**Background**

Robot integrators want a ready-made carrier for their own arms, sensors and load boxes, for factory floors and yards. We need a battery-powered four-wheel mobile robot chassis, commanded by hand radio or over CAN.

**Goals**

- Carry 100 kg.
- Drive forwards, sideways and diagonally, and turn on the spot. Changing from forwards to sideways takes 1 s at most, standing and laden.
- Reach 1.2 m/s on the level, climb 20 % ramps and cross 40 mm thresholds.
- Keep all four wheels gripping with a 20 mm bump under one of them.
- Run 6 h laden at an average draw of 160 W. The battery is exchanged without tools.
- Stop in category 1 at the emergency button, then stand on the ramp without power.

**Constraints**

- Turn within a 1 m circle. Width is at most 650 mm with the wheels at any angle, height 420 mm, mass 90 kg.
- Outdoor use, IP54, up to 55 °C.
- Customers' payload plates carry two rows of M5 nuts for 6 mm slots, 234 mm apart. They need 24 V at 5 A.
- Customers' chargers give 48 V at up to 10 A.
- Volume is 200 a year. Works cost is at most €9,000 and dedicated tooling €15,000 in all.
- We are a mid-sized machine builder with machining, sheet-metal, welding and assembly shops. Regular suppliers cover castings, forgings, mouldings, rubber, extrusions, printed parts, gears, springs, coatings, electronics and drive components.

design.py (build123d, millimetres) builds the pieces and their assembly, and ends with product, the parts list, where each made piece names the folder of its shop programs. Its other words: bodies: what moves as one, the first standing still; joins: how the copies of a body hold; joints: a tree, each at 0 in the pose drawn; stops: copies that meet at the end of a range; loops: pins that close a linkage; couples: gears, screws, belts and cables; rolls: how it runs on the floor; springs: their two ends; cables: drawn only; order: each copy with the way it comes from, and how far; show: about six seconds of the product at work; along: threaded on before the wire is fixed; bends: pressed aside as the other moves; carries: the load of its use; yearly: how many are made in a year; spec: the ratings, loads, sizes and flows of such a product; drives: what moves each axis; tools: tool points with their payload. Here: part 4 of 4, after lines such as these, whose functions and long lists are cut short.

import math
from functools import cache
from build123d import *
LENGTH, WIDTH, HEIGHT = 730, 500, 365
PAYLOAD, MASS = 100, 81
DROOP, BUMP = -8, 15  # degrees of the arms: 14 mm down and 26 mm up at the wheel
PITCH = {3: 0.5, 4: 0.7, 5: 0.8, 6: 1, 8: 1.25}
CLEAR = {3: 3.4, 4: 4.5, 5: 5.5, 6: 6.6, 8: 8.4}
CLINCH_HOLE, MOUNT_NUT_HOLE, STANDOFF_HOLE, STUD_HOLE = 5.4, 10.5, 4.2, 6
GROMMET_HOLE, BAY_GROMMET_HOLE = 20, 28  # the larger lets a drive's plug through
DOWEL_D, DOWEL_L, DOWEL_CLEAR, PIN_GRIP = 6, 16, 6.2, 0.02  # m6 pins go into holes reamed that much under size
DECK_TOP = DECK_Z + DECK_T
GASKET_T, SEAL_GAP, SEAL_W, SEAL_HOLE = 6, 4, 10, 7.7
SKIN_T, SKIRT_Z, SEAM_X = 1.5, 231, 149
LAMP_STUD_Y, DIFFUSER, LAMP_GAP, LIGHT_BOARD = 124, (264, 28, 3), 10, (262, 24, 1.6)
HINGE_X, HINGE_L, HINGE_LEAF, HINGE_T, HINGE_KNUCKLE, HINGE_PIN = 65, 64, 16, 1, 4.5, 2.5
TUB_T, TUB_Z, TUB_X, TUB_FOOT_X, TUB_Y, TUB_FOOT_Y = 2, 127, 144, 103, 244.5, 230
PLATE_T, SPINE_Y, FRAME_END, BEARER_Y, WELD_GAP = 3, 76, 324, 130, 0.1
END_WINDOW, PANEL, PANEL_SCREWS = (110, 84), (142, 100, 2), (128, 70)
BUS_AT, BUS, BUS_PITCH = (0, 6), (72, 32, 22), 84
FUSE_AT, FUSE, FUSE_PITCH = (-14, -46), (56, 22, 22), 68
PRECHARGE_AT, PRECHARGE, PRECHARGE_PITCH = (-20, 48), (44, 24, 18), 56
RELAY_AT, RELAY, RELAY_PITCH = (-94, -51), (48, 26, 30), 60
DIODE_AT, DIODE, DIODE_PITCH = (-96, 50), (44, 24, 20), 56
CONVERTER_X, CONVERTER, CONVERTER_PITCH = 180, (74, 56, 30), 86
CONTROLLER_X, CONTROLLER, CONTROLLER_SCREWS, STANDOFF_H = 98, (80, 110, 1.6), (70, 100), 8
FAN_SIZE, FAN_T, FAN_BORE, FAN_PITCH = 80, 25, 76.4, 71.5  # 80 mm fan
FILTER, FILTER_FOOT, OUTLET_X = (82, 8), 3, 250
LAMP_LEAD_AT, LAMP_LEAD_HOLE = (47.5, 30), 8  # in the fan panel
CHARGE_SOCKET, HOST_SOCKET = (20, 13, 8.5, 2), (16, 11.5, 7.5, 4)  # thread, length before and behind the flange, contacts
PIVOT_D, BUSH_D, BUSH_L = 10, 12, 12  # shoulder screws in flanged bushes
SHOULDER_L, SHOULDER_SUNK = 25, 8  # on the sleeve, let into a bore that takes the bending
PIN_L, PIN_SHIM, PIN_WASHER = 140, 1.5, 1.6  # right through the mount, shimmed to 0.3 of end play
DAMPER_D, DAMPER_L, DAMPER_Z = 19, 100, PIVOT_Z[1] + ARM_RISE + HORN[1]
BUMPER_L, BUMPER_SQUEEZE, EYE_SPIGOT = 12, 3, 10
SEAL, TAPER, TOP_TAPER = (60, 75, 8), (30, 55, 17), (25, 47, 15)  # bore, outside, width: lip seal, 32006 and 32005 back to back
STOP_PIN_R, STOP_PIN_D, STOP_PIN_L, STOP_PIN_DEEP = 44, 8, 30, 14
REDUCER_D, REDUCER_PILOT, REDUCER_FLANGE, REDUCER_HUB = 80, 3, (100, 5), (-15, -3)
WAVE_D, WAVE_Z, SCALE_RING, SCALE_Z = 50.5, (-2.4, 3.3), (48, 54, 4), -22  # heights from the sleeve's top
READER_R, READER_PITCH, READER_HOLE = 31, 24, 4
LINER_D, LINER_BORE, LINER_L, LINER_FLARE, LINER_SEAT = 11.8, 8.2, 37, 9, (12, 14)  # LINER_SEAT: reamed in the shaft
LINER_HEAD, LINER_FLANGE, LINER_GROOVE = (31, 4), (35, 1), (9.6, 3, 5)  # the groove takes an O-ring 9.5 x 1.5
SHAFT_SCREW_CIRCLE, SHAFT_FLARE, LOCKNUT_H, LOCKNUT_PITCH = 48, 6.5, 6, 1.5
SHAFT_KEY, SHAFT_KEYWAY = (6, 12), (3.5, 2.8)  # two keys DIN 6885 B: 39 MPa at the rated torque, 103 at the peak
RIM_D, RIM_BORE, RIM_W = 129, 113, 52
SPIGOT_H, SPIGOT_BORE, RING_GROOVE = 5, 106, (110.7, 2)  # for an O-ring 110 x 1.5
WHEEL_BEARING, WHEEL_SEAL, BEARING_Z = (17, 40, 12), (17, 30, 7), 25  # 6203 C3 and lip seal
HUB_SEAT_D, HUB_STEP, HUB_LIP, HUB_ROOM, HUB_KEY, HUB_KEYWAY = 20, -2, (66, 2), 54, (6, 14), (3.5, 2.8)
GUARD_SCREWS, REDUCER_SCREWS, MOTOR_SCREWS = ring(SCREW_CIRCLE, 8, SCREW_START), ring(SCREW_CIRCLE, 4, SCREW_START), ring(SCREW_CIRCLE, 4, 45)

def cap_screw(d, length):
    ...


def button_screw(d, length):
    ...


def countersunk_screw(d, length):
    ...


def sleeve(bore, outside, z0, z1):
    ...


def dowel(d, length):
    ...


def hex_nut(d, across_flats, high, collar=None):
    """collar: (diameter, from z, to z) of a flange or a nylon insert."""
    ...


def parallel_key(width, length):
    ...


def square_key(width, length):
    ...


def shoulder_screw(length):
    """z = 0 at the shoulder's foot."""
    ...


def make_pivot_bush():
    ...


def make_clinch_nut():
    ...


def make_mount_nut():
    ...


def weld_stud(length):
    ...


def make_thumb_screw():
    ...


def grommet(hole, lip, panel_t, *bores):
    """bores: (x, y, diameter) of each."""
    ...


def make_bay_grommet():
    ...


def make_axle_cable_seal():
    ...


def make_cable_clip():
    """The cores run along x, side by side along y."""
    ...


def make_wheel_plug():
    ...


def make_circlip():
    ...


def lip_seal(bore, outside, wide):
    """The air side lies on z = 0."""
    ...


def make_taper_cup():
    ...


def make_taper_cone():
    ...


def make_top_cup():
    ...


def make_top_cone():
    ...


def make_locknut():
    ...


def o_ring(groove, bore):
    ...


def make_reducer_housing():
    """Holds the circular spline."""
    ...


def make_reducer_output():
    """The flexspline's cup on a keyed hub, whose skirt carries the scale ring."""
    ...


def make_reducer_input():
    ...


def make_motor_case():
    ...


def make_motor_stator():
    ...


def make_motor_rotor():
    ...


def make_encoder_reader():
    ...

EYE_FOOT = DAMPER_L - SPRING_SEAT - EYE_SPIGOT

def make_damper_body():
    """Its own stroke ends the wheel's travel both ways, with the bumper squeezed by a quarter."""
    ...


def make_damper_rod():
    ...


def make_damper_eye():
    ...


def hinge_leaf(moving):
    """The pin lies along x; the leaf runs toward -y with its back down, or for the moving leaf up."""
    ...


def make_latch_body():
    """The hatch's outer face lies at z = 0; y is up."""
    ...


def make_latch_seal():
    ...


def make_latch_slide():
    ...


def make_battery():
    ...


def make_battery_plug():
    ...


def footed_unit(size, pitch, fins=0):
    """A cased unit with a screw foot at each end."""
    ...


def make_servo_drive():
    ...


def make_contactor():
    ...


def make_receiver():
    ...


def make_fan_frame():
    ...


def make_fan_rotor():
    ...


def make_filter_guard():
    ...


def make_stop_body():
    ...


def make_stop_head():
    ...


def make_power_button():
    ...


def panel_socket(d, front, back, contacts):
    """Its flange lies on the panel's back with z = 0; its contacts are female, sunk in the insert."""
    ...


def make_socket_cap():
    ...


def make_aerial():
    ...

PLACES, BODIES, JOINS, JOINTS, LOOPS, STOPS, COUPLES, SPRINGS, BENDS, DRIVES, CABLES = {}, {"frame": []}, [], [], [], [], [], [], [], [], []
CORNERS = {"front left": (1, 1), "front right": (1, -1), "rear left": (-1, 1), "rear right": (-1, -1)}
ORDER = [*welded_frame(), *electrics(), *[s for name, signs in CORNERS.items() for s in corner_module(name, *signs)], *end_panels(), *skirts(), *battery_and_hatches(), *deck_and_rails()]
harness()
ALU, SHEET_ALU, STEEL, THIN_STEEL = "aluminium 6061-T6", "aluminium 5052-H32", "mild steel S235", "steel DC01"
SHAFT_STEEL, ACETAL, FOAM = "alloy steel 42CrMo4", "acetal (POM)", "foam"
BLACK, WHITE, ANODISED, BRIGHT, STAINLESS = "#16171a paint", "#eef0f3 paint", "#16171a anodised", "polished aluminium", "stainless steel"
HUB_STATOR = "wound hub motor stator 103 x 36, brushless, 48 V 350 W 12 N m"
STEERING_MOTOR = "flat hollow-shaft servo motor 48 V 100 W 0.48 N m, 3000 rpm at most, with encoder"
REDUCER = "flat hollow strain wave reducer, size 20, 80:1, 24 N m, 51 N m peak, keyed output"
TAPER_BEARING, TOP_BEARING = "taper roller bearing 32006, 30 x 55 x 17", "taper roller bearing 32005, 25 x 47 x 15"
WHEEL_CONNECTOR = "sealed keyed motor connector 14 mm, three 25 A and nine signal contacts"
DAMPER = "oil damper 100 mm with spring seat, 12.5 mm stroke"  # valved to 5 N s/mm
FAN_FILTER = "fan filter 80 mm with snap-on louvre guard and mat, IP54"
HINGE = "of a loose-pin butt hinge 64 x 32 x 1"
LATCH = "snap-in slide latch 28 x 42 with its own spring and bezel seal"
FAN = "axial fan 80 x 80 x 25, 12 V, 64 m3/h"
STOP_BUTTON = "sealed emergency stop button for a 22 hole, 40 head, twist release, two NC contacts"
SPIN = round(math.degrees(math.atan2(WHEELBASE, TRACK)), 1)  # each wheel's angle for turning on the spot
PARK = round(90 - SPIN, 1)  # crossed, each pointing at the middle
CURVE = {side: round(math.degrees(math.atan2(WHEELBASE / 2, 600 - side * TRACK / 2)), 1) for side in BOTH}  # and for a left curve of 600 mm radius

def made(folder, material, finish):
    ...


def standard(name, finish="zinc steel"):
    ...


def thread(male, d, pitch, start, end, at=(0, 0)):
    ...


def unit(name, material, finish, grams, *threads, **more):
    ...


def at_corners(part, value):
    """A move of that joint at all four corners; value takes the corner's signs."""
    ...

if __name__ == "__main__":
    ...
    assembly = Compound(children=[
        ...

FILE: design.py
        *[place * lip_seal(*WHEEL_SEAL) for place in PLACES["Wheel seal"]],  # Wheel seal
        *[place * o_ring(RING_GROOVE[0], RIM_BORE) for place in PLACES["Cover O-ring"]],  # Cover O-ring
        *[place * o_ring(LINER_GROOVE[0], LINER_SEAT[0]) for place in PLACES["Liner O-ring"]],  # Liner O-ring
        *[place * parallel_key(*HUB_KEY) for place in PLACES["Hub key"]],  # Hub key
        *[place * make_circlip() for place in PLACES["Hub circlip"]],  # Hub circlip
        *[place * make_axle_cable_seal() for place in PLACES["Axle cable seal"]],  # Axle cable seal
        *[place * make_wheel_plug() for place in PLACES["Wheel plug"]],  # Wheel plug
        *[place * make_wheel_plug() for place in PLACES["Wheel socket"]],  # Wheel socket
        *[place * make_cable_clip() for place in PLACES["Cable clip"]],  # Cable clip
        *[place * sleeve(2.5, READER_HOLE + 0.5, 0, 8) for place in PLACES["Lead seal"]],  # Lead seal
        *[place * make_taper_cup() for place in PLACES["Taper bearing outer ring"]],  # Taper bearing outer ring
        *[place * make_taper_cone() for place in PLACES["Taper bearing inner ring"]],  # Taper bearing inner ring
        *[place * make_top_cone() for place in PLACES["Top bearing inner ring"]],  # Top bearing inner ring
        *[place * make_top_cup() for place in PLACES["Top bearing outer ring"]],  # Top bearing outer ring
        *[place * lip_seal(*SEAL) for place in PLACES["Steering seal"]],  # Steering seal
        *[place * make_locknut() for place in PLACES["Bearing locknut"]],  # Bearing locknut
        *[place * square_key(*SHAFT_KEY) for place in PLACES["Steering key"]],  # Steering key
        *[place * dowel(STOP_PIN_D + 0.01, STOP_PIN_L) for place in PLACES["Stop pin"]],  # Stop pin
        *[place * sleeve(*SCALE_RING[:2], 0, SCALE_RING[2]) for place in PLACES["Steering encoder ring"]],  # Steering encoder ring
        *[place * make_encoder_reader() for place in PLACES["Steering encoder reader"]],  # Steering encoder reader
        *[place * make_reducer_housing() for place in PLACES["Reducer housing"]],  # Reducer housing
        *[place * make_reducer_output() for place in PLACES["Reducer output"]],  # Reducer output
        *[place * make_reducer_input() for place in PLACES["Reducer input"]],  # Reducer input
        *[place * make_motor_case() for place in PLACES["Steering motor case"]],  # Steering motor case
        *[place * make_motor_stator() for place in PLACES["Steering stator"]],  # Steering stator
        *[place * make_motor_rotor() for place in PLACES["Steering rotor"]],  # Steering rotor
        *[place * make_pivot_bush() for place in PLACES["Pivot bush"]],  # Pivot bush
        *[place * shoulder_screw(SHOULDER_L) for place in PLACES["Pivot screw, thread lock"]],  # Pivot screw, thread lock
        *[place * shoulder_screw(PIN_L) for place in PLACES["Pivot pin"]],  # Pivot pin
        *[place * sleeve(PIVOT_D, 16, 0, PIN_SHIM) for place in PLACES["Pivot shim"]],  # Pivot shim
        *[place * sleeve(CLEAR[8], 16, 0, PIN_WASHER) for place in PLACES["Pivot washer"]],  # Pivot washer
        *[place * hex_nut(8, 13, 6.8, (12.2, 6.8, 9.2)) for place in PLACES["Pivot nut"]],  # Pivot nut

        *[place * make_damper_body() for place in PLACES["Damper body"]],  # Damper body
        *[place * make_damper_rod() for place in PLACES["Damper rod"]],  # Damper rod
        *[place * make_damper_eye() for place in PLACES["Damper eye"]],  # Damper eye
        *[place * sleeve(7.7, 16, 0, BUMPER_L) for place in PLACES["Bump stop"]],  # Bump stop
        *[place * cap_screw(8, 60) for place in PLACES["Damper pin"]],  # Damper pin
        *[place * hex_nut(8, 13, 6.8, (12.2, 6.8, 9.2)) for place in PLACES["Damper nut"]],  # Damper nut
        *[place * dowel(DOWEL_D, DOWEL_L) for place in PLACES["Dowel"]],  # Dowel
        *[place * hinge_leaf(False) for place in PLACES["Hinge fixed leaf"]],  # Hinge fixed leaf
        *[place * hinge_leaf(True) for place in PLACES["Hinge moving leaf"]],  # Hinge moving leaf
        *[place * dowel(HINGE_PIN, HINGE_L) for place in PLACES["Hinge pin"]],  # Hinge pin
        *[place * make_latch_body() for place in PLACES["Latch body"]],  # Latch body
        *[place * make_latch_seal() for place in PLACES["Latch seal"]],  # Latch seal
        *[place * make_latch_slide() for place in PLACES["Latch slide"]],  # Latch slide
        *[place * make_battery() for place in PLACES["Battery"]],  # Battery
        *[place * make_battery_plug() for place in PLACES["Battery plug"]],  # Battery plug
        *[place * make_servo_drive() for place in PLACES["Servo drive"]],  # Servo drive
        *[place * footed_unit(BUS, BUS_PITCH) for place in PLACES["Bus bar block"]],  # Bus bar block
        *[place * footed_unit(FUSE, FUSE_PITCH) for place in PLACES["Main fuse"]],  # Main fuse
        *[place * footed_unit(PRECHARGE, PRECHARGE_PITCH) for place in PLACES["Precharge unit"]],  # Precharge unit
        *[place * make_contactor() for place in PLACES["Contactor"]],  # Contactor
        *[place * footed_unit(RELAY, RELAY_PITCH) for place in PLACES["Stop relay"]],  # Stop relay
        *[place * footed_unit(DIODE, DIODE_PITCH, 3) for place in PLACES["Charge diode"]],  # Charge diode
        *[place * footed_unit(CONVERTER, CONVERTER_PITCH, 5) for place in PLACES["12 V converter"]],  # 12 V converter
        *[place * footed_unit(CONVERTER, CONVERTER_PITCH, 5) for place in PLACES["24 V converter"]],  # 24 V converter
        *[place * make_receiver() for place in PLACES["Radio receiver"]],  # Radio receiver
        *[place * make_aerial() for place in PLACES["Aerial"]],  # Aerial
        *[place * hex_nut(6.35, 7.9, 1.8) for place in PLACES["Aerial nut"]],  # Aerial nut
        *[place * make_fan_frame() for place in PLACES["Fan frame"]],  # Fan frame
        *[place * make_fan_rotor() for place in PLACES["Fan rotor"]],  # Fan rotor
        *[place * make_stop_body() for place in PLACES["Emergency stop body"]],  # Emergency stop body
        *[place * make_stop_head() for place in PLACES["Emergency stop head"]],  # Emergency stop head
        *[place * hex_nut(22, 27, 4) for place in PLACES["Emergency stop nut"]],  # Emergency stop nut
        *[place * make_power_button() for place in PLACES["Power button"]],  # Power button
        *[place * hex_nut(19, 22, 3) for place in PLACES["Power button nut"]],  # Power button nut
        *[place * panel_socket(*CHARGE_SOCKET) for place in PLACES["Charge socket"]],  # Charge socket
        *[place * make_socket_cap() for place in PLACES["Charge socket cap"]],  # Charge socket cap
        *[place * hex_nut(20, 23, 2) for place in PLACES["Charge socket nut"]],  # Charge socket nut
        *[place * panel_socket(*HOST_SOCKET) for place in PLACES["Host socket"]],  # Host socket
        *[place * hex_nut(16, 19, 2.5) for place in PLACES["Host socket nut"]],  # Host socket nut
        *[place * make_bay_grommet() for place in PLACES["Bay grommet"]],  # Bay grommet
        *[place * grommet(GROMMET_HOLE, 22, PLATE_T, (0, 0, 15)) for place in PLACES["Spine grommet"]],  # Spine grommet
        *[place * grommet(LAMP_LEAD_HOLE, 10, PANEL[2], (0, 0, 3)) for place in PLACES["Lamp grommet"]],  # Lamp grommet
        *[place * make_filter_guard() for place in PLACES["Filter guard"]],  # Filter guard
        *[place * sleeve(0, FAN_BORE, 1, FILTER[1] - 2) for place in PLACES["Filter mat"]],  # Filter mat
        *[place * sleeve(4.3, 8, 0, SEAL_GAP) for place in PLACES["Seal spacer"]],  # Seal spacer
        *[place * cap_screw(4, 12) for place in PLACES["End panel screw"]],  # End panel screw
        *[place * countersunk_screw(5, 10) for place in PLACES["Deck screw"]],  # Deck screw
        *[place * button_screw(4, 20) for place in PLACES["Rail screw, thread lock"]],  # Rail screw, thread lock
        *[place * button_screw(4, 25) for place in PLACES["Rail cap screw"]],  # Rail cap screw
        *[place * cap_screw(4, 12) for place in PLACES["Cover screw, thread lock"]],  # Cover screw, thread lock
        *[place * cap_screw(5, 10) for place in PLACES["Guard screw, thread lock"]],  # Guard screw, thread lock
        *[place * cap_screw(3, 6) for place in PLACES["Reader screw"]],  # Reader screw
        *[place * cap_screw(5, 16) for place in PLACES["Reducer screw, thread lock"]],  # Reducer screw, thread lock
        *[place * cap_screw(4, 8) for place in PLACES["Motor screw, thread lock"]],  # Motor screw, thread lock
        *[place * cap_screw(6, 20) for place in PLACES["Leg screw, thread lock"]],  # Leg screw, thread lock
        *[place * cap_screw(6, 20) for place in PLACES["Shaft screw, thread lock"]],  # Shaft screw, thread lock
        *[place * cap_screw(8, 20) for place in PLACES["Clamp screw, thread lock"]],  # Clamp screw, thread lock
        *[place * button_screw(4, 8) for place in PLACES["Leg cover screw, thread lock"]],  # Leg cover screw, thread lock
        *[place * cap_screw(8, 25) for place in PLACES["Rod screw, thread lock"]],  # Rod screw, thread lock
        *[place * cap_screw(8, 25) for place in PLACES["Mount screw, thread lock"]],  # Mount screw, thread lock
        *[place * make_mount_nut() for place in PLACES["Mount nut"]],  # Mount nut
        *[place * countersunk_screw(4, 10) for place in PLACES["Runner screw"]],  # Runner screw
        *[place * cap_screw(4, 8) for place in PLACES["Unit screw"]],  # Unit screw
        *[place * cap_screw(3, 6) for place in PLACES["Board screw"]],  # Board screw
        *[place * button_screw(4, 8) for place in PLACES["Panel screw, thread lock"]],  # Panel screw, thread lock
        *[place * button_screw(4, 8) for place in PLACES["Filter screw, nylon patch"]],  # Filter screw, nylon patch
        *[place * button_screw(4, 6) for place in PLACES["Hinge screw, thread lock"]],  # Hinge screw, thread lock
        *[place * cap_screw(4, 16) for place in PLACES["Fan screw"]],  # Fan screw
        *[place * hex_nut(4, 7, 3.2, (6.6, 3.2, 5)) for place in PLACES["Fan nut"]],  # Fan nut
        *[place * cap_screw(4, 12) for place in PLACES["Skirt screw"]],  # Skirt screw
        *[place * sleeve(4.3, 8, 0, SEAM_X - TUB_X) for place in PLACES["Skirt spacer"]],  # Skirt spacer
        *[place * sleeve(4.3, 8, 0, LAMP_GAP) for place in PLACES["Lamp spacer"]],  # Lamp spacer
        *[place * weld_stud(20) for place in PLACES["Lamp stud"]],  # Lamp stud
        *[place * weld_stud(8) for place in PLACES["Grille stud"]],  # Grille stud
        *[place * hex_nut(4, 7, 4.6, (10, 0, 0.8)) for place in PLACES["Flange nut"]],  # Flange nut
        *[place * make_thumb_screw() for place in PLACES["Thumb screw"]],  # Thumb screw
        *[place * make_clinch_nut() for place in PLACES["Clinch nut"]],  # Clinch nut
        *[place * sleeve(3, STANDOFF_HOLE, 0, STANDOFF_H) for place in PLACES["Standoff"]],  # Standoff
    ])

product = {
    "name": "Four-wheel-steer mobile robot chassis",
    "yearly": 200,
    "pieces": {
        "Deck": made("deck", SHEET_ALU, BLACK),
        "Deck gasket": made("deck_gasket", FOAM, "black rubber"),
        "Rail": made("rail", "aluminium 6063-T6", ANODISED),
        "Rail cap": made("rail_cap", "PA6-GF30", "black plastic"),
        "Front skirt": made("front_skirt", THIN_STEEL, WHITE),
        "Rear skirt": made("rear_skirt", THIN_STEEL, WHITE),
        "Front flange": made("front_flange", STEEL, WHITE),
        "Rear flange": made("rear_flange", STEEL, WHITE),
        "Grille": made("grille", THIN_STEEL, BLACK),
        "Diffuser": made("diffuser", "acrylic", "#7db8ff plastic"),
        "Light board": made("light_board", "FR4", "white plastic"),
        "Controller board": made("controller_board", "FR4", "green plastic"),
        "Port gasket": made("port_gasket", FOAM, "black rubber"),
        "Hatch": made("hatch", THIN_STEEL, WHITE),
        "Hatch gasket": made("hatch_gasket", FOAM, "black rubber"),
        "Bay tub": made("bay_tub", STEEL, BLACK),
        "Side plate": made("side_plate", STEEL, BLACK),
        "Spine floor": made("spine_floor", STEEL, BLACK),
        "Vented spine floor": made("vented_spine_floor", STEEL, BLACK),
        "Lintel": made("lintel", STEEL, BLACK),
        "Sill": made("sill", STEEL, BLACK),
        "Tray ledge": made("tray_ledge", STEEL, BLACK),
        "Panel gasket": made("panel_gasket", FOAM, "black rubber"),
        "Damper bracket": made("damper_bracket", STEEL, BLACK),
        "Latch keeper": made("latch_keeper", STEEL, BLACK),
        "Fan panel": made("fan_panel", STEEL, BLACK),
        "Service panel": made("service_panel", STEEL, BLACK),
        "Drive tray": made("drive_tray", SHEET_ALU, "plain aluminium"),
        "Controller tray": made("controller_tray", SHEET_ALU, "plain aluminium"),
        "Air baffle": made("air_baffle", FOAM, "black rubber"),
        "Battery runner": made("battery_runner", ACETAL, "white plastic"),
        "Battery guide": made("battery_guide", STEEL, BLACK),
        "Battery retainer": made("battery_retainer", STEEL, "zinc steel"),
        "Suspension mount": made("suspension_mount", ALU, ANODISED),
        "Lower wishbone": made("lower_wishbone", ALU, ANODISED),
        "Upper arm": made("upper_arm", ALU, ANODISED),
        "Cross rod": made("cross_rod", SHAFT_STEEL, "zinc steel"),
        "Rod spacer": made("rod_spacer", ACETAL, "black plastic"),
        "Spring": made("spring", "spring steel", "red paint"),
        "Steering sleeve": made("steering_sleeve", ALU, ANODISED),
        "Guard ring": made("guard_ring", SHEET_ALU, ANODISED),
        "Steering shaft": made("steering_shaft", SHAFT_STEEL, "nickel"),
        "Cable liner": made("cable_liner", ALU, ANODISED),
        "Top plate": made("top_plate", ALU, ANODISED),
        "Leg": made("leg", ALU, ANODISED),
        "Clamp cap": made("clamp_cap", SHAFT_STEEL, BLACK),
        "Leg cover": made("leg_cover", SHEET_ALU, BLACK),
        "Axle": made("axle", SHAFT_STEEL, "nickel"),
        "Stator hub": made("stator_hub", ALU, "plain aluminium"),
        "Rim": made("rim", ALU, BRIGHT),
        "Outer cover": made("outer_cover", ALU, BRIGHT),
        "Inner cover": made("inner_cover", ALU, BRIGHT),
        "Tyre": unit("solid rubber tyre 200 x 62 for a 129 rim", "rubber EPDM", "black rubber", 1150),
        "Wheel stator": unit(HUB_STATOR, "electrical steel", "dark grey steel", 950),
        "Wheel windings": unit(HUB_STATOR, "copper", "copper", 420),
        "Wheel rotor": unit("hub motor rotor ring 113 x 104 x 42 with 30 magnets", "steel", "zinc steel", 450),
        "Hall board": unit("Hall sensor and terminal board with three latches and a thermistor, 5 V", "FR4", "green plastic", 9),
        "Wheel encoder": unit("magnetic encoder 16 mm, 14 bit, 5 V", "FR4", "green plastic", 2),
        "Encoder magnet": unit("encoder magnet 6 x 3, N35SH, magnetised across its diameter", "NdFeB", "nickel", 0.6),
        "Wheel bearing inner ring": {"bought": "BEARING 6203"},
        "Wheel bearing outer ring": {"bought": "BEARING 6203"},
        "Wheel seal": unit("rotary shaft seal 17 x 30 x 7, type A, nbr", "rubber", "black rubber", 7.4),
        "Cover O-ring": {"bought": "ORING 110x1.5"},
        "Liner O-ring": {"bought": "ORING 9.5x1.5"},
        "Hub key": unit("parallel key DIN6885 A 6 x 6 x 14, steel C45", "steel C45", "bright steel", 3.6),
        "Hub circlip": unit("shaft circlip DIN 471 20 x 1.2, groove 19 x 1.3", "spring steel", "blackened spring steel", 1.3, flexible=True),
        "Axle cable seal": unit("silicone cable seal for an 8 mm bore, three cores of 2.4 mm and one of 4", "silicone", "black rubber", 0.4),
        "Wheel plug": unit(WHEEL_CONNECTOR, "PA6", "black plastic", 6),
        "Wheel socket": unit(WHEEL_CONNECTOR, "PA6", "black plastic", 6),
        "Cable clip": unit("self-adhesive flat cable clip for 12 x 4", "PA6", "black plastic", 0.8),
        "Lead seal": unit("silicone wire seal for a 4 mm bore, lead 2.5 mm", "silicone", "black rubber", 0.1),
        "Taper bearing outer ring": unit(TAPER_BEARING, "bearing steel 100Cr6", "ground steel", 56),
        "Taper bearing inner ring": unit(TAPER_BEARING, "bearing steel 100Cr6", "ground steel", 114),
        "Top bearing inner ring": unit(TOP_BEARING, "bearing steel 100Cr6", "ground steel", 74),
        "Top bearing outer ring": unit(TOP_BEARING, "bearing steel 100Cr6", "ground steel", 36),
        "Steering seal": unit("rotary shaft seal 60 x 75 x 8, type A, nbr", "rubber", "black rubber", 24),
        "Bearing locknut": unit("self-locking slotted nut M25x1.5, 38 x 6", "steel C45", "zinc steel", 26, thread(False, TOP_TAPER[0], LOCKNUT_PITCH, 0, LOCKNUT_H)),
        "Steering key": unit("square-ended parallel key DIN6885 B 6 x 6 x 12, steel C45", "steel C45", "bright steel", 3.4),
        "Stop pin": unit("hardened dowel pin 8 m6 x 30, stainless, ISO 8734 C1", "stainless steel 420", STAINLESS, 11.7),
        "Steering encoder ring": unit("magnetic scale ring 54 x 48 x 4, absolute", "stainless steel 430", "dark grey steel", 14),
        "Steering encoder reader": unit("absolute encoder read head, 17 bit, 5 V", "PBT-GF30", "black plastic", 3),
        "Reducer housing": unit(REDUCER, "steel", "blackened steel", 310, *[thread(False, 4, PITCH[4], REDUCER_FLANGE[1], 0, at) for at in MOTOR_SCREWS]),
        "Reducer output": unit(REDUCER, "steel", "bright steel", 130),
        "Reducer input": unit(REDUCER, "steel", "bright steel", 70),
        "Steering motor case": unit(STEERING_MOTOR, ALU, ANODISED, 110),
        "Steering stator": unit(STEERING_MOTOR, "copper", "copper", 165),
        "Steering rotor": unit(STEERING_MOTOR, "steel", "bright steel", 95),
        "Pivot bush": unit("flanged composite bush 10 x 12 x 12, flange 18", "mild steel strip with sintered bronze and PTFE lining", "tin-plated steel", 4.2),
        "Pivot screw, thread lock": unit("shoulder screw 10 x 25, M8, ISO 7379, 12.9", "alloy steel 12.9", "blackened steel", 29.6, thread(True, 8, PITCH[8], -2.8, -13)),  # 8 N m: 180 MPa on its seat
        "Pivot pin": unit("shoulder screw 10 x 140, M8, 12.9", "alloy steel 12.9", "blackened steel", 100, thread(True, 8, PITCH[8], -2.8, -13)),
        "Pivot shim": unit("shim ring 10 x 16 x 1.5, steel, DIN 988", "steel", "zinc steel", 1.4),
        "Pivot washer": standard("ISO7089 M8"),
        "Pivot nut": standard("ISO7040 M8"),
        "Damper body": unit(DAMPER, "steel", "blackened steel", 85),
        "Damper rod": unit(DAMPER, "steel", "chrome", 25, thread(True, 8, PITCH[8], EYE_FOOT, DAMPER_L - 13)),
        "Damper eye": unit("damper eye end M8 with spring seat, bushed 14", "aluminium 7075-T6", ANODISED, 24, thread(False, 8, PITCH[8], EYE_FOOT, DAMPER_L - 11)),
        "Bump stop": unit("damper bump stop 16 x 8 x 12, polyurethane 95 Shore A", "rubber PU", "black rubber", 2.2),
        "Damper pin": standard("ISO4762 M8x60"),
        "Damper nut": standard("ISO7040 M8"),
        "Dowel": {"bought": "ISO2338 6x16"},
        "Hinge fixed leaf": unit(f"screw-on leaf {HINGE}", STEEL, "zinc steel", 10),
        "Hinge moving leaf": unit(f"weld-on leaf {HINGE}", STEEL, "zinc steel", 9.5),
        "Hinge pin": unit(f"drive-in pin 2.5 x 64 {HINGE}", "stainless steel 303", STAINLESS, 2.5),
        "Latch body": unit(LATCH, "PC-ABS", "black plastic", 6),
        "Latch seal": unit(LATCH, "rubber EPDM", "black rubber", 0.3),
        "Latch slide": unit(LATCH, "PC-ABS", "black plastic", 9),
        "Battery": unit("battery pack 48 V 25 Ah LiFePO4 with BMS protection, thermistor and CAN, 60 A", "steel", "dark grey paint", 13750),
        "Battery plug": unit("keyed battery plug, two 50 A poles and two signal poles", "PC", "grey plastic", 30),
        "Servo drive": unit("two-channel servo drive 48 V, 25 A peak a channel, CAN, encoder and Hall inputs, dynamic braking", ALU, ANODISED, 380),
        "Bus bar block": unit("covered twin bus bar 100 A with branch fuses", "PA6-GF30", "black plastic", 140),
        "Main fuse": unit("MIDI fuse 50 A 58 V in a covered holder", "PA6-GF30", "black plastic", 45),
        "Precharge unit": unit("precharge relay 12 V with 10 ohm resistor, fused charger and auxiliary terminals", "PA6-GF30", "grey plastic", 45),
        "Contactor": unit("sealed DC contactor 100 A, coil 12 V 4 W", "PA6-GF30", "black plastic", 190),
        "Stop relay": unit("two-channel stop relay 12 V, one instant contact and two that open after 1.5 s", "PA6-GF30", "yellow plastic", 50),
        "Charge diode": unit("blocking diode module 100 V 20 A", ALU, "plain aluminium", 45),
        "12 V converter": unit("DC-DC converter 48 V to 12 V 60 W with enable input", ALU, "plain aluminium", 240),
        "24 V converter": unit("DC-DC converter 48 V to 24 V 120 W with enable input", ALU, "plain aluminium", 260),
        "Radio receiver": unit("radio receiver 2.4 GHz, S.BUS, 5 V, for an outside aerial", "ABS", "black plastic", 15),
        "Aerial": unit("stub aerial 2.4 GHz on an SMA bulkhead", "TPE", "black rubber", 8, thread(True, 6.35, 0.706, 0, -10)),
        "Aerial nut": unit("thin panel nut 1/4-36, hexagon 7.9, 1.8 thick, brass", "brass", "nickel", 0.4, thread(False, 6.35, 0.706, 0, 1.8)),
        "Fan frame": unit(FAN, "PBT-GF30", "black plastic", 43.5),
        "Fan rotor": unit(FAN, "PBT-GF30", "dark grey plastic", 30),
        "Emergency stop body": unit(STOP_BUTTON, "PA6", "black plastic", 30, thread(True, 22, 1.5, -13, -0.5)),
        "Emergency stop head": unit(STOP_BUTTON, "PA6", "red plastic", 14),
        "Emergency stop nut": unit("thin panel nut M22x1.5, hexagon 27, 4 thick, nylon", "PA6", "black plastic", 1.2, thread(False, 22, 1.5, 0, 4)),
        "Power button": unit("sealed latching push button for a 19 hole, two poles, 48 V 2 A", "stainless steel 304", STAINLESS, 25, thread(True, 19, 1, 0, -16)),
        "Power button nut": unit("thin panel nut M19x1, hexagon 22, 3 thick, brass", "brass", "nickel", 3.5, thread(False, 19, 1, 0, 3)),
        "Charge socket": unit("sealed charging socket M20, 2 shrouded female contacts, 60 V 10 A", "zinc", "nickel", 19, thread(True, 20, 1, 0, 13)),
        "Charge socket cap": unit("push-on rubber cap for an M20 socket", "rubber EPDM", "black rubber", 2.5),
        "Charge socket nut": unit("thin panel nut M20x1, hexagon 23, 2 thick, brass", "brass", "nickel", 2.4, thread(False, 20, 1, 0, 2)),
        "Host socket": unit("sealed panel socket M16, 4 female contacts, 24 V 5 A and CAN", "zinc", "nickel", 11.5, thread(True, 16, 1, 0, 11.5)),
        "Host socket nut": unit("thin panel nut M16x1, hexagon 19, 2.5 thick, brass", "brass", "nickel", 2.4, thread(False, 16, 1, 0, 2.5)),
        "Bay grommet": unit("split sealing grommet for a 28 mm hole, 2 mm panel, five cables of 2.4 to 5 mm", "rubber EPDM", "black rubber", 4.8, flexible=True),
        "Spine grommet": unit("narrow rubber grommet 22 x 15 for a 20 mm hole, 3 mm panel", "rubber", "black rubber", 2.2, flexible=True),
        "Lamp grommet": unit("sealing grommet for an 8 mm hole, 2 mm panel, cable 3 mm", "rubber", "black rubber", 0.6, flexible=True),
        "Filter guard": unit(FAN_FILTER, "PC-ABS", "black plastic", 13),
        "Filter mat": unit(FAN_FILTER, "polyester felt", "dark grey felt", 1),
        "Seal spacer": unit("aluminium round spacer M4 x 4, plain, outside 8", "aluminium", "plain aluminium", 0.4),
        "End panel screw": standard("ISO4762 M4x12", STAINLESS),
        "Deck screw": standard("ISO10642 M5x10", STAINLESS),
        "Rail screw, thread lock": standard("ISO7380 M4x20", "blackened steel"),
        "Rail cap screw": standard("ISO7380 M4x25", STAINLESS),
        "Cover screw, thread lock": standard("ISO4762 M4x12", STAINLESS),
        "Guard screw, thread lock": standard("ISO4762 M5x10", STAINLESS),
        "Reader screw": standard("ISO4762 M3x6"),
        "Reducer screw, thread lock": standard("ISO4762 M5x16"),
        "Motor screw, thread lock": standard("ISO4762 M4x8"),
        "Leg screw, thread lock": standard("ISO4762 M6x20", "blackened steel"),
        "Shaft screw, thread lock": standard("ISO4762 M6x20", "blackened steel"),
        "Clamp screw, thread lock": standard("ISO4762 M8x20", "blackened steel"),
        "Leg cover screw, thread lock": standard("ISO7380 M4x8", "blackened steel"),
        "Rod screw, thread lock": standard("ISO4762 M8x25", "blackened steel"),
        "Mount screw, thread lock": standard("ISO4762 M8x25"),
        "Mount nut": unit("self-clinching nut M8 for a 10.5 hole, hardened steel", "steel, class 10", "zinc steel", 3.7, thread(False, 8, PITCH[8], -1.4, 5.5)),
        "Runner screw": standard("ISO10642 M4x10"),
        "Unit screw": standard("ISO4762 M4x8"),
        "Board screw": standard("ISO4762 M3x6"),
        "Panel screw, thread lock": standard("ISO7380 M4x8", "blackened steel"),
        "Filter screw, nylon patch": standard("ISO7380 M4x8", STAINLESS),
        "Hinge screw, thread lock": standard("ISO7380 M4x6", STAINLESS),
        "Fan screw": standard("ISO4762 M4x16", STAINLESS),
        "Fan nut": standard("ISO10511 M4"),
        "Skirt screw": standard("ISO4762 M4x12", STAINLESS),
        "Skirt spacer": unit("aluminium round spacer M4 x 5, plain, outside 8", "aluminium", "plain aluminium", 0.5),
        "Lamp spacer": unit("aluminium round spacer M4 x 10, plain, outside 8", "aluminium", "plain aluminium", 1),
        "Lamp stud": unit("weld stud M4 x 20, ISO 13918 PT, steel 4.8, copper plated", STEEL, "copper plated steel", 1.7, thread(True, 4, PITCH[4], 2, 20)),
        "Grille stud": unit("weld stud M4 x 8, ISO 13918 PT, steel 4.8, copper plated", STEEL, "copper plated steel", 0.7, thread(True, 4, PITCH[4], 2, 8)),
        "Flange nut": unit("serrated flange nut M4, class 8, zinc plated", "steel, class 8", "zinc steel", 1.5, thread(False, 4, PITCH[4], 0, 4.6)),
        "Thumb screw": unit("knurled thumb screw M4 x 8, with collar, head 16 x 9.5", "stainless steel 303", STAINLESS, 8.4, thread(True, 4, PITCH[4], 0, -8)),
        "Clinch nut": standard("CLINCH M4"),
        "Standoff": standard("STANDOFF M3x8"),
    },
    "bodies": {**BODIES, "frame": ["Bay tub-1"]},
    "joins": JOINS,
    "joints": JOINTS,
    "stops": STOPS,
    "loops": LOOPS,
    "couples": COUPLES,
    "springs": SPRINGS,
    "bends": BENDS,
    "drives": DRIVES,
    "rolls": {"along": [1, 0, 0], "wheels": [[f"{name} wheel", f"Tyre-{k}"] for k, name in enumerate(CORNERS, 1)]},
    "tools": [{"on": "Deck-1", "at": [0, 0, DECK_TOP], "payload_kg": PAYLOAD}],
    "carries": [{"on": ["Rail-1", "Rail-2"], "newtons": round(9.81 * PAYLOAD)}],
    # 48 V, 50 A: battery, plug, main fuse, contactor, bus bars, and a two-core cable to each corner's servo drive.
    #   Channel 1 of a drive runs the hub motor (10 A, 25 A peak) by three cores; a braid beside them has the wires of the Hall sensors, the thermistor and the wheel encoder.
    #   They part at a plug in the leg, so that a wheel comes off alone. Each set of cores is threaded before its crimped contacts go into their plug.
    #   Channel 2 runs the steering motor (8 A peak); its 5 mm cable also has the cores of the motor's encoder and the absolute encoder.
    # 48 V ahead of the contactor, 10 A: the precharge unit, with both converters on its fused terminals, so that only the idle drives and their capacitors hang on its resistor.
    #   A red lead takes the resistor to the positive bus bar, and a black one is the return of converters and charger to the negative bar.
    #   The drives report their voltage, and the contactor closes at nine tenths of the battery's. The charge socket feeds these terminals through a diode and is dead unplugged.
    # 12 V, 5 A: one converter; it feeds the controller board, which switches contactor coil, precharge relay, fan and light board (varnished, its plug potted).
    # 24 V, 5 A: the other converter, to the host socket; it stays on in an emergency stop. 5 V, 0.5 A: made on the controller board, for the radio receiver.
    # Stop, category 1: both contacts of the stop button and one pole of the power button go to the stop relay. Its instant contact tells the controller, which brakes
    #   and crosses the wheels; after 1.5 s a contact in series with the contactor coil cuts the drives. Crossed wheels are meant to hold on a slope without power, which is to be tested; there is no other brake yet.
    #   The power button's other pole enables both converters; the relay bridges it for those 1.5 s. The controller also parks when the battery warns of a cut-out.
    # On the controller board the supply has a JST VH plug, radio and precharge relay a PH and the rest an XH, so that no lead fits where it would do harm.
    # One CAN bus runs from the controller through the four drives to the battery's BMS (charge, current, temperature), the other to the host socket.
    "cables": CABLES,
    "order": ORDER,
    "show": [
        {"light": True, "move": {"roll": 500, "fan": 1800}, "seconds": 1.2},
        {"move": at_corners("steering", lambda sx, sy: sx * CURVE[sy]), "seconds": 0.5},
        {"move": at_corners("steering", lambda sx, sy: -sx * sy * SPIN), "seconds": 0.7},
        {"move": at_corners("steering", lambda sx, sy: 90), "seconds": 0.9},
        {"move": at_corners("steering", lambda sx, sy: 0), "seconds": 0.6},
        {"move": {"front right suspension": BUMP, "rear left suspension": BUMP}, "seconds": 0.5},
        {"move": {"front right suspension": 0, "rear left suspension": 0}, "seconds": 0.4},
        {"move": {"roll": 0}, "seconds": 1},
        {"move": at_corners("steering", lambda sx, sy: sx * sy * PARK), "seconds": 0.5},
    ],
    "spec": {"size": [LENGTH, WIDTH, HEIGHT], "grams": 1000 * MASS, "volts": 48, "watts": 160, "run_hours": 6, "ip": 54, "ambient": 55, "use": "vehicle, outdoor"},
}
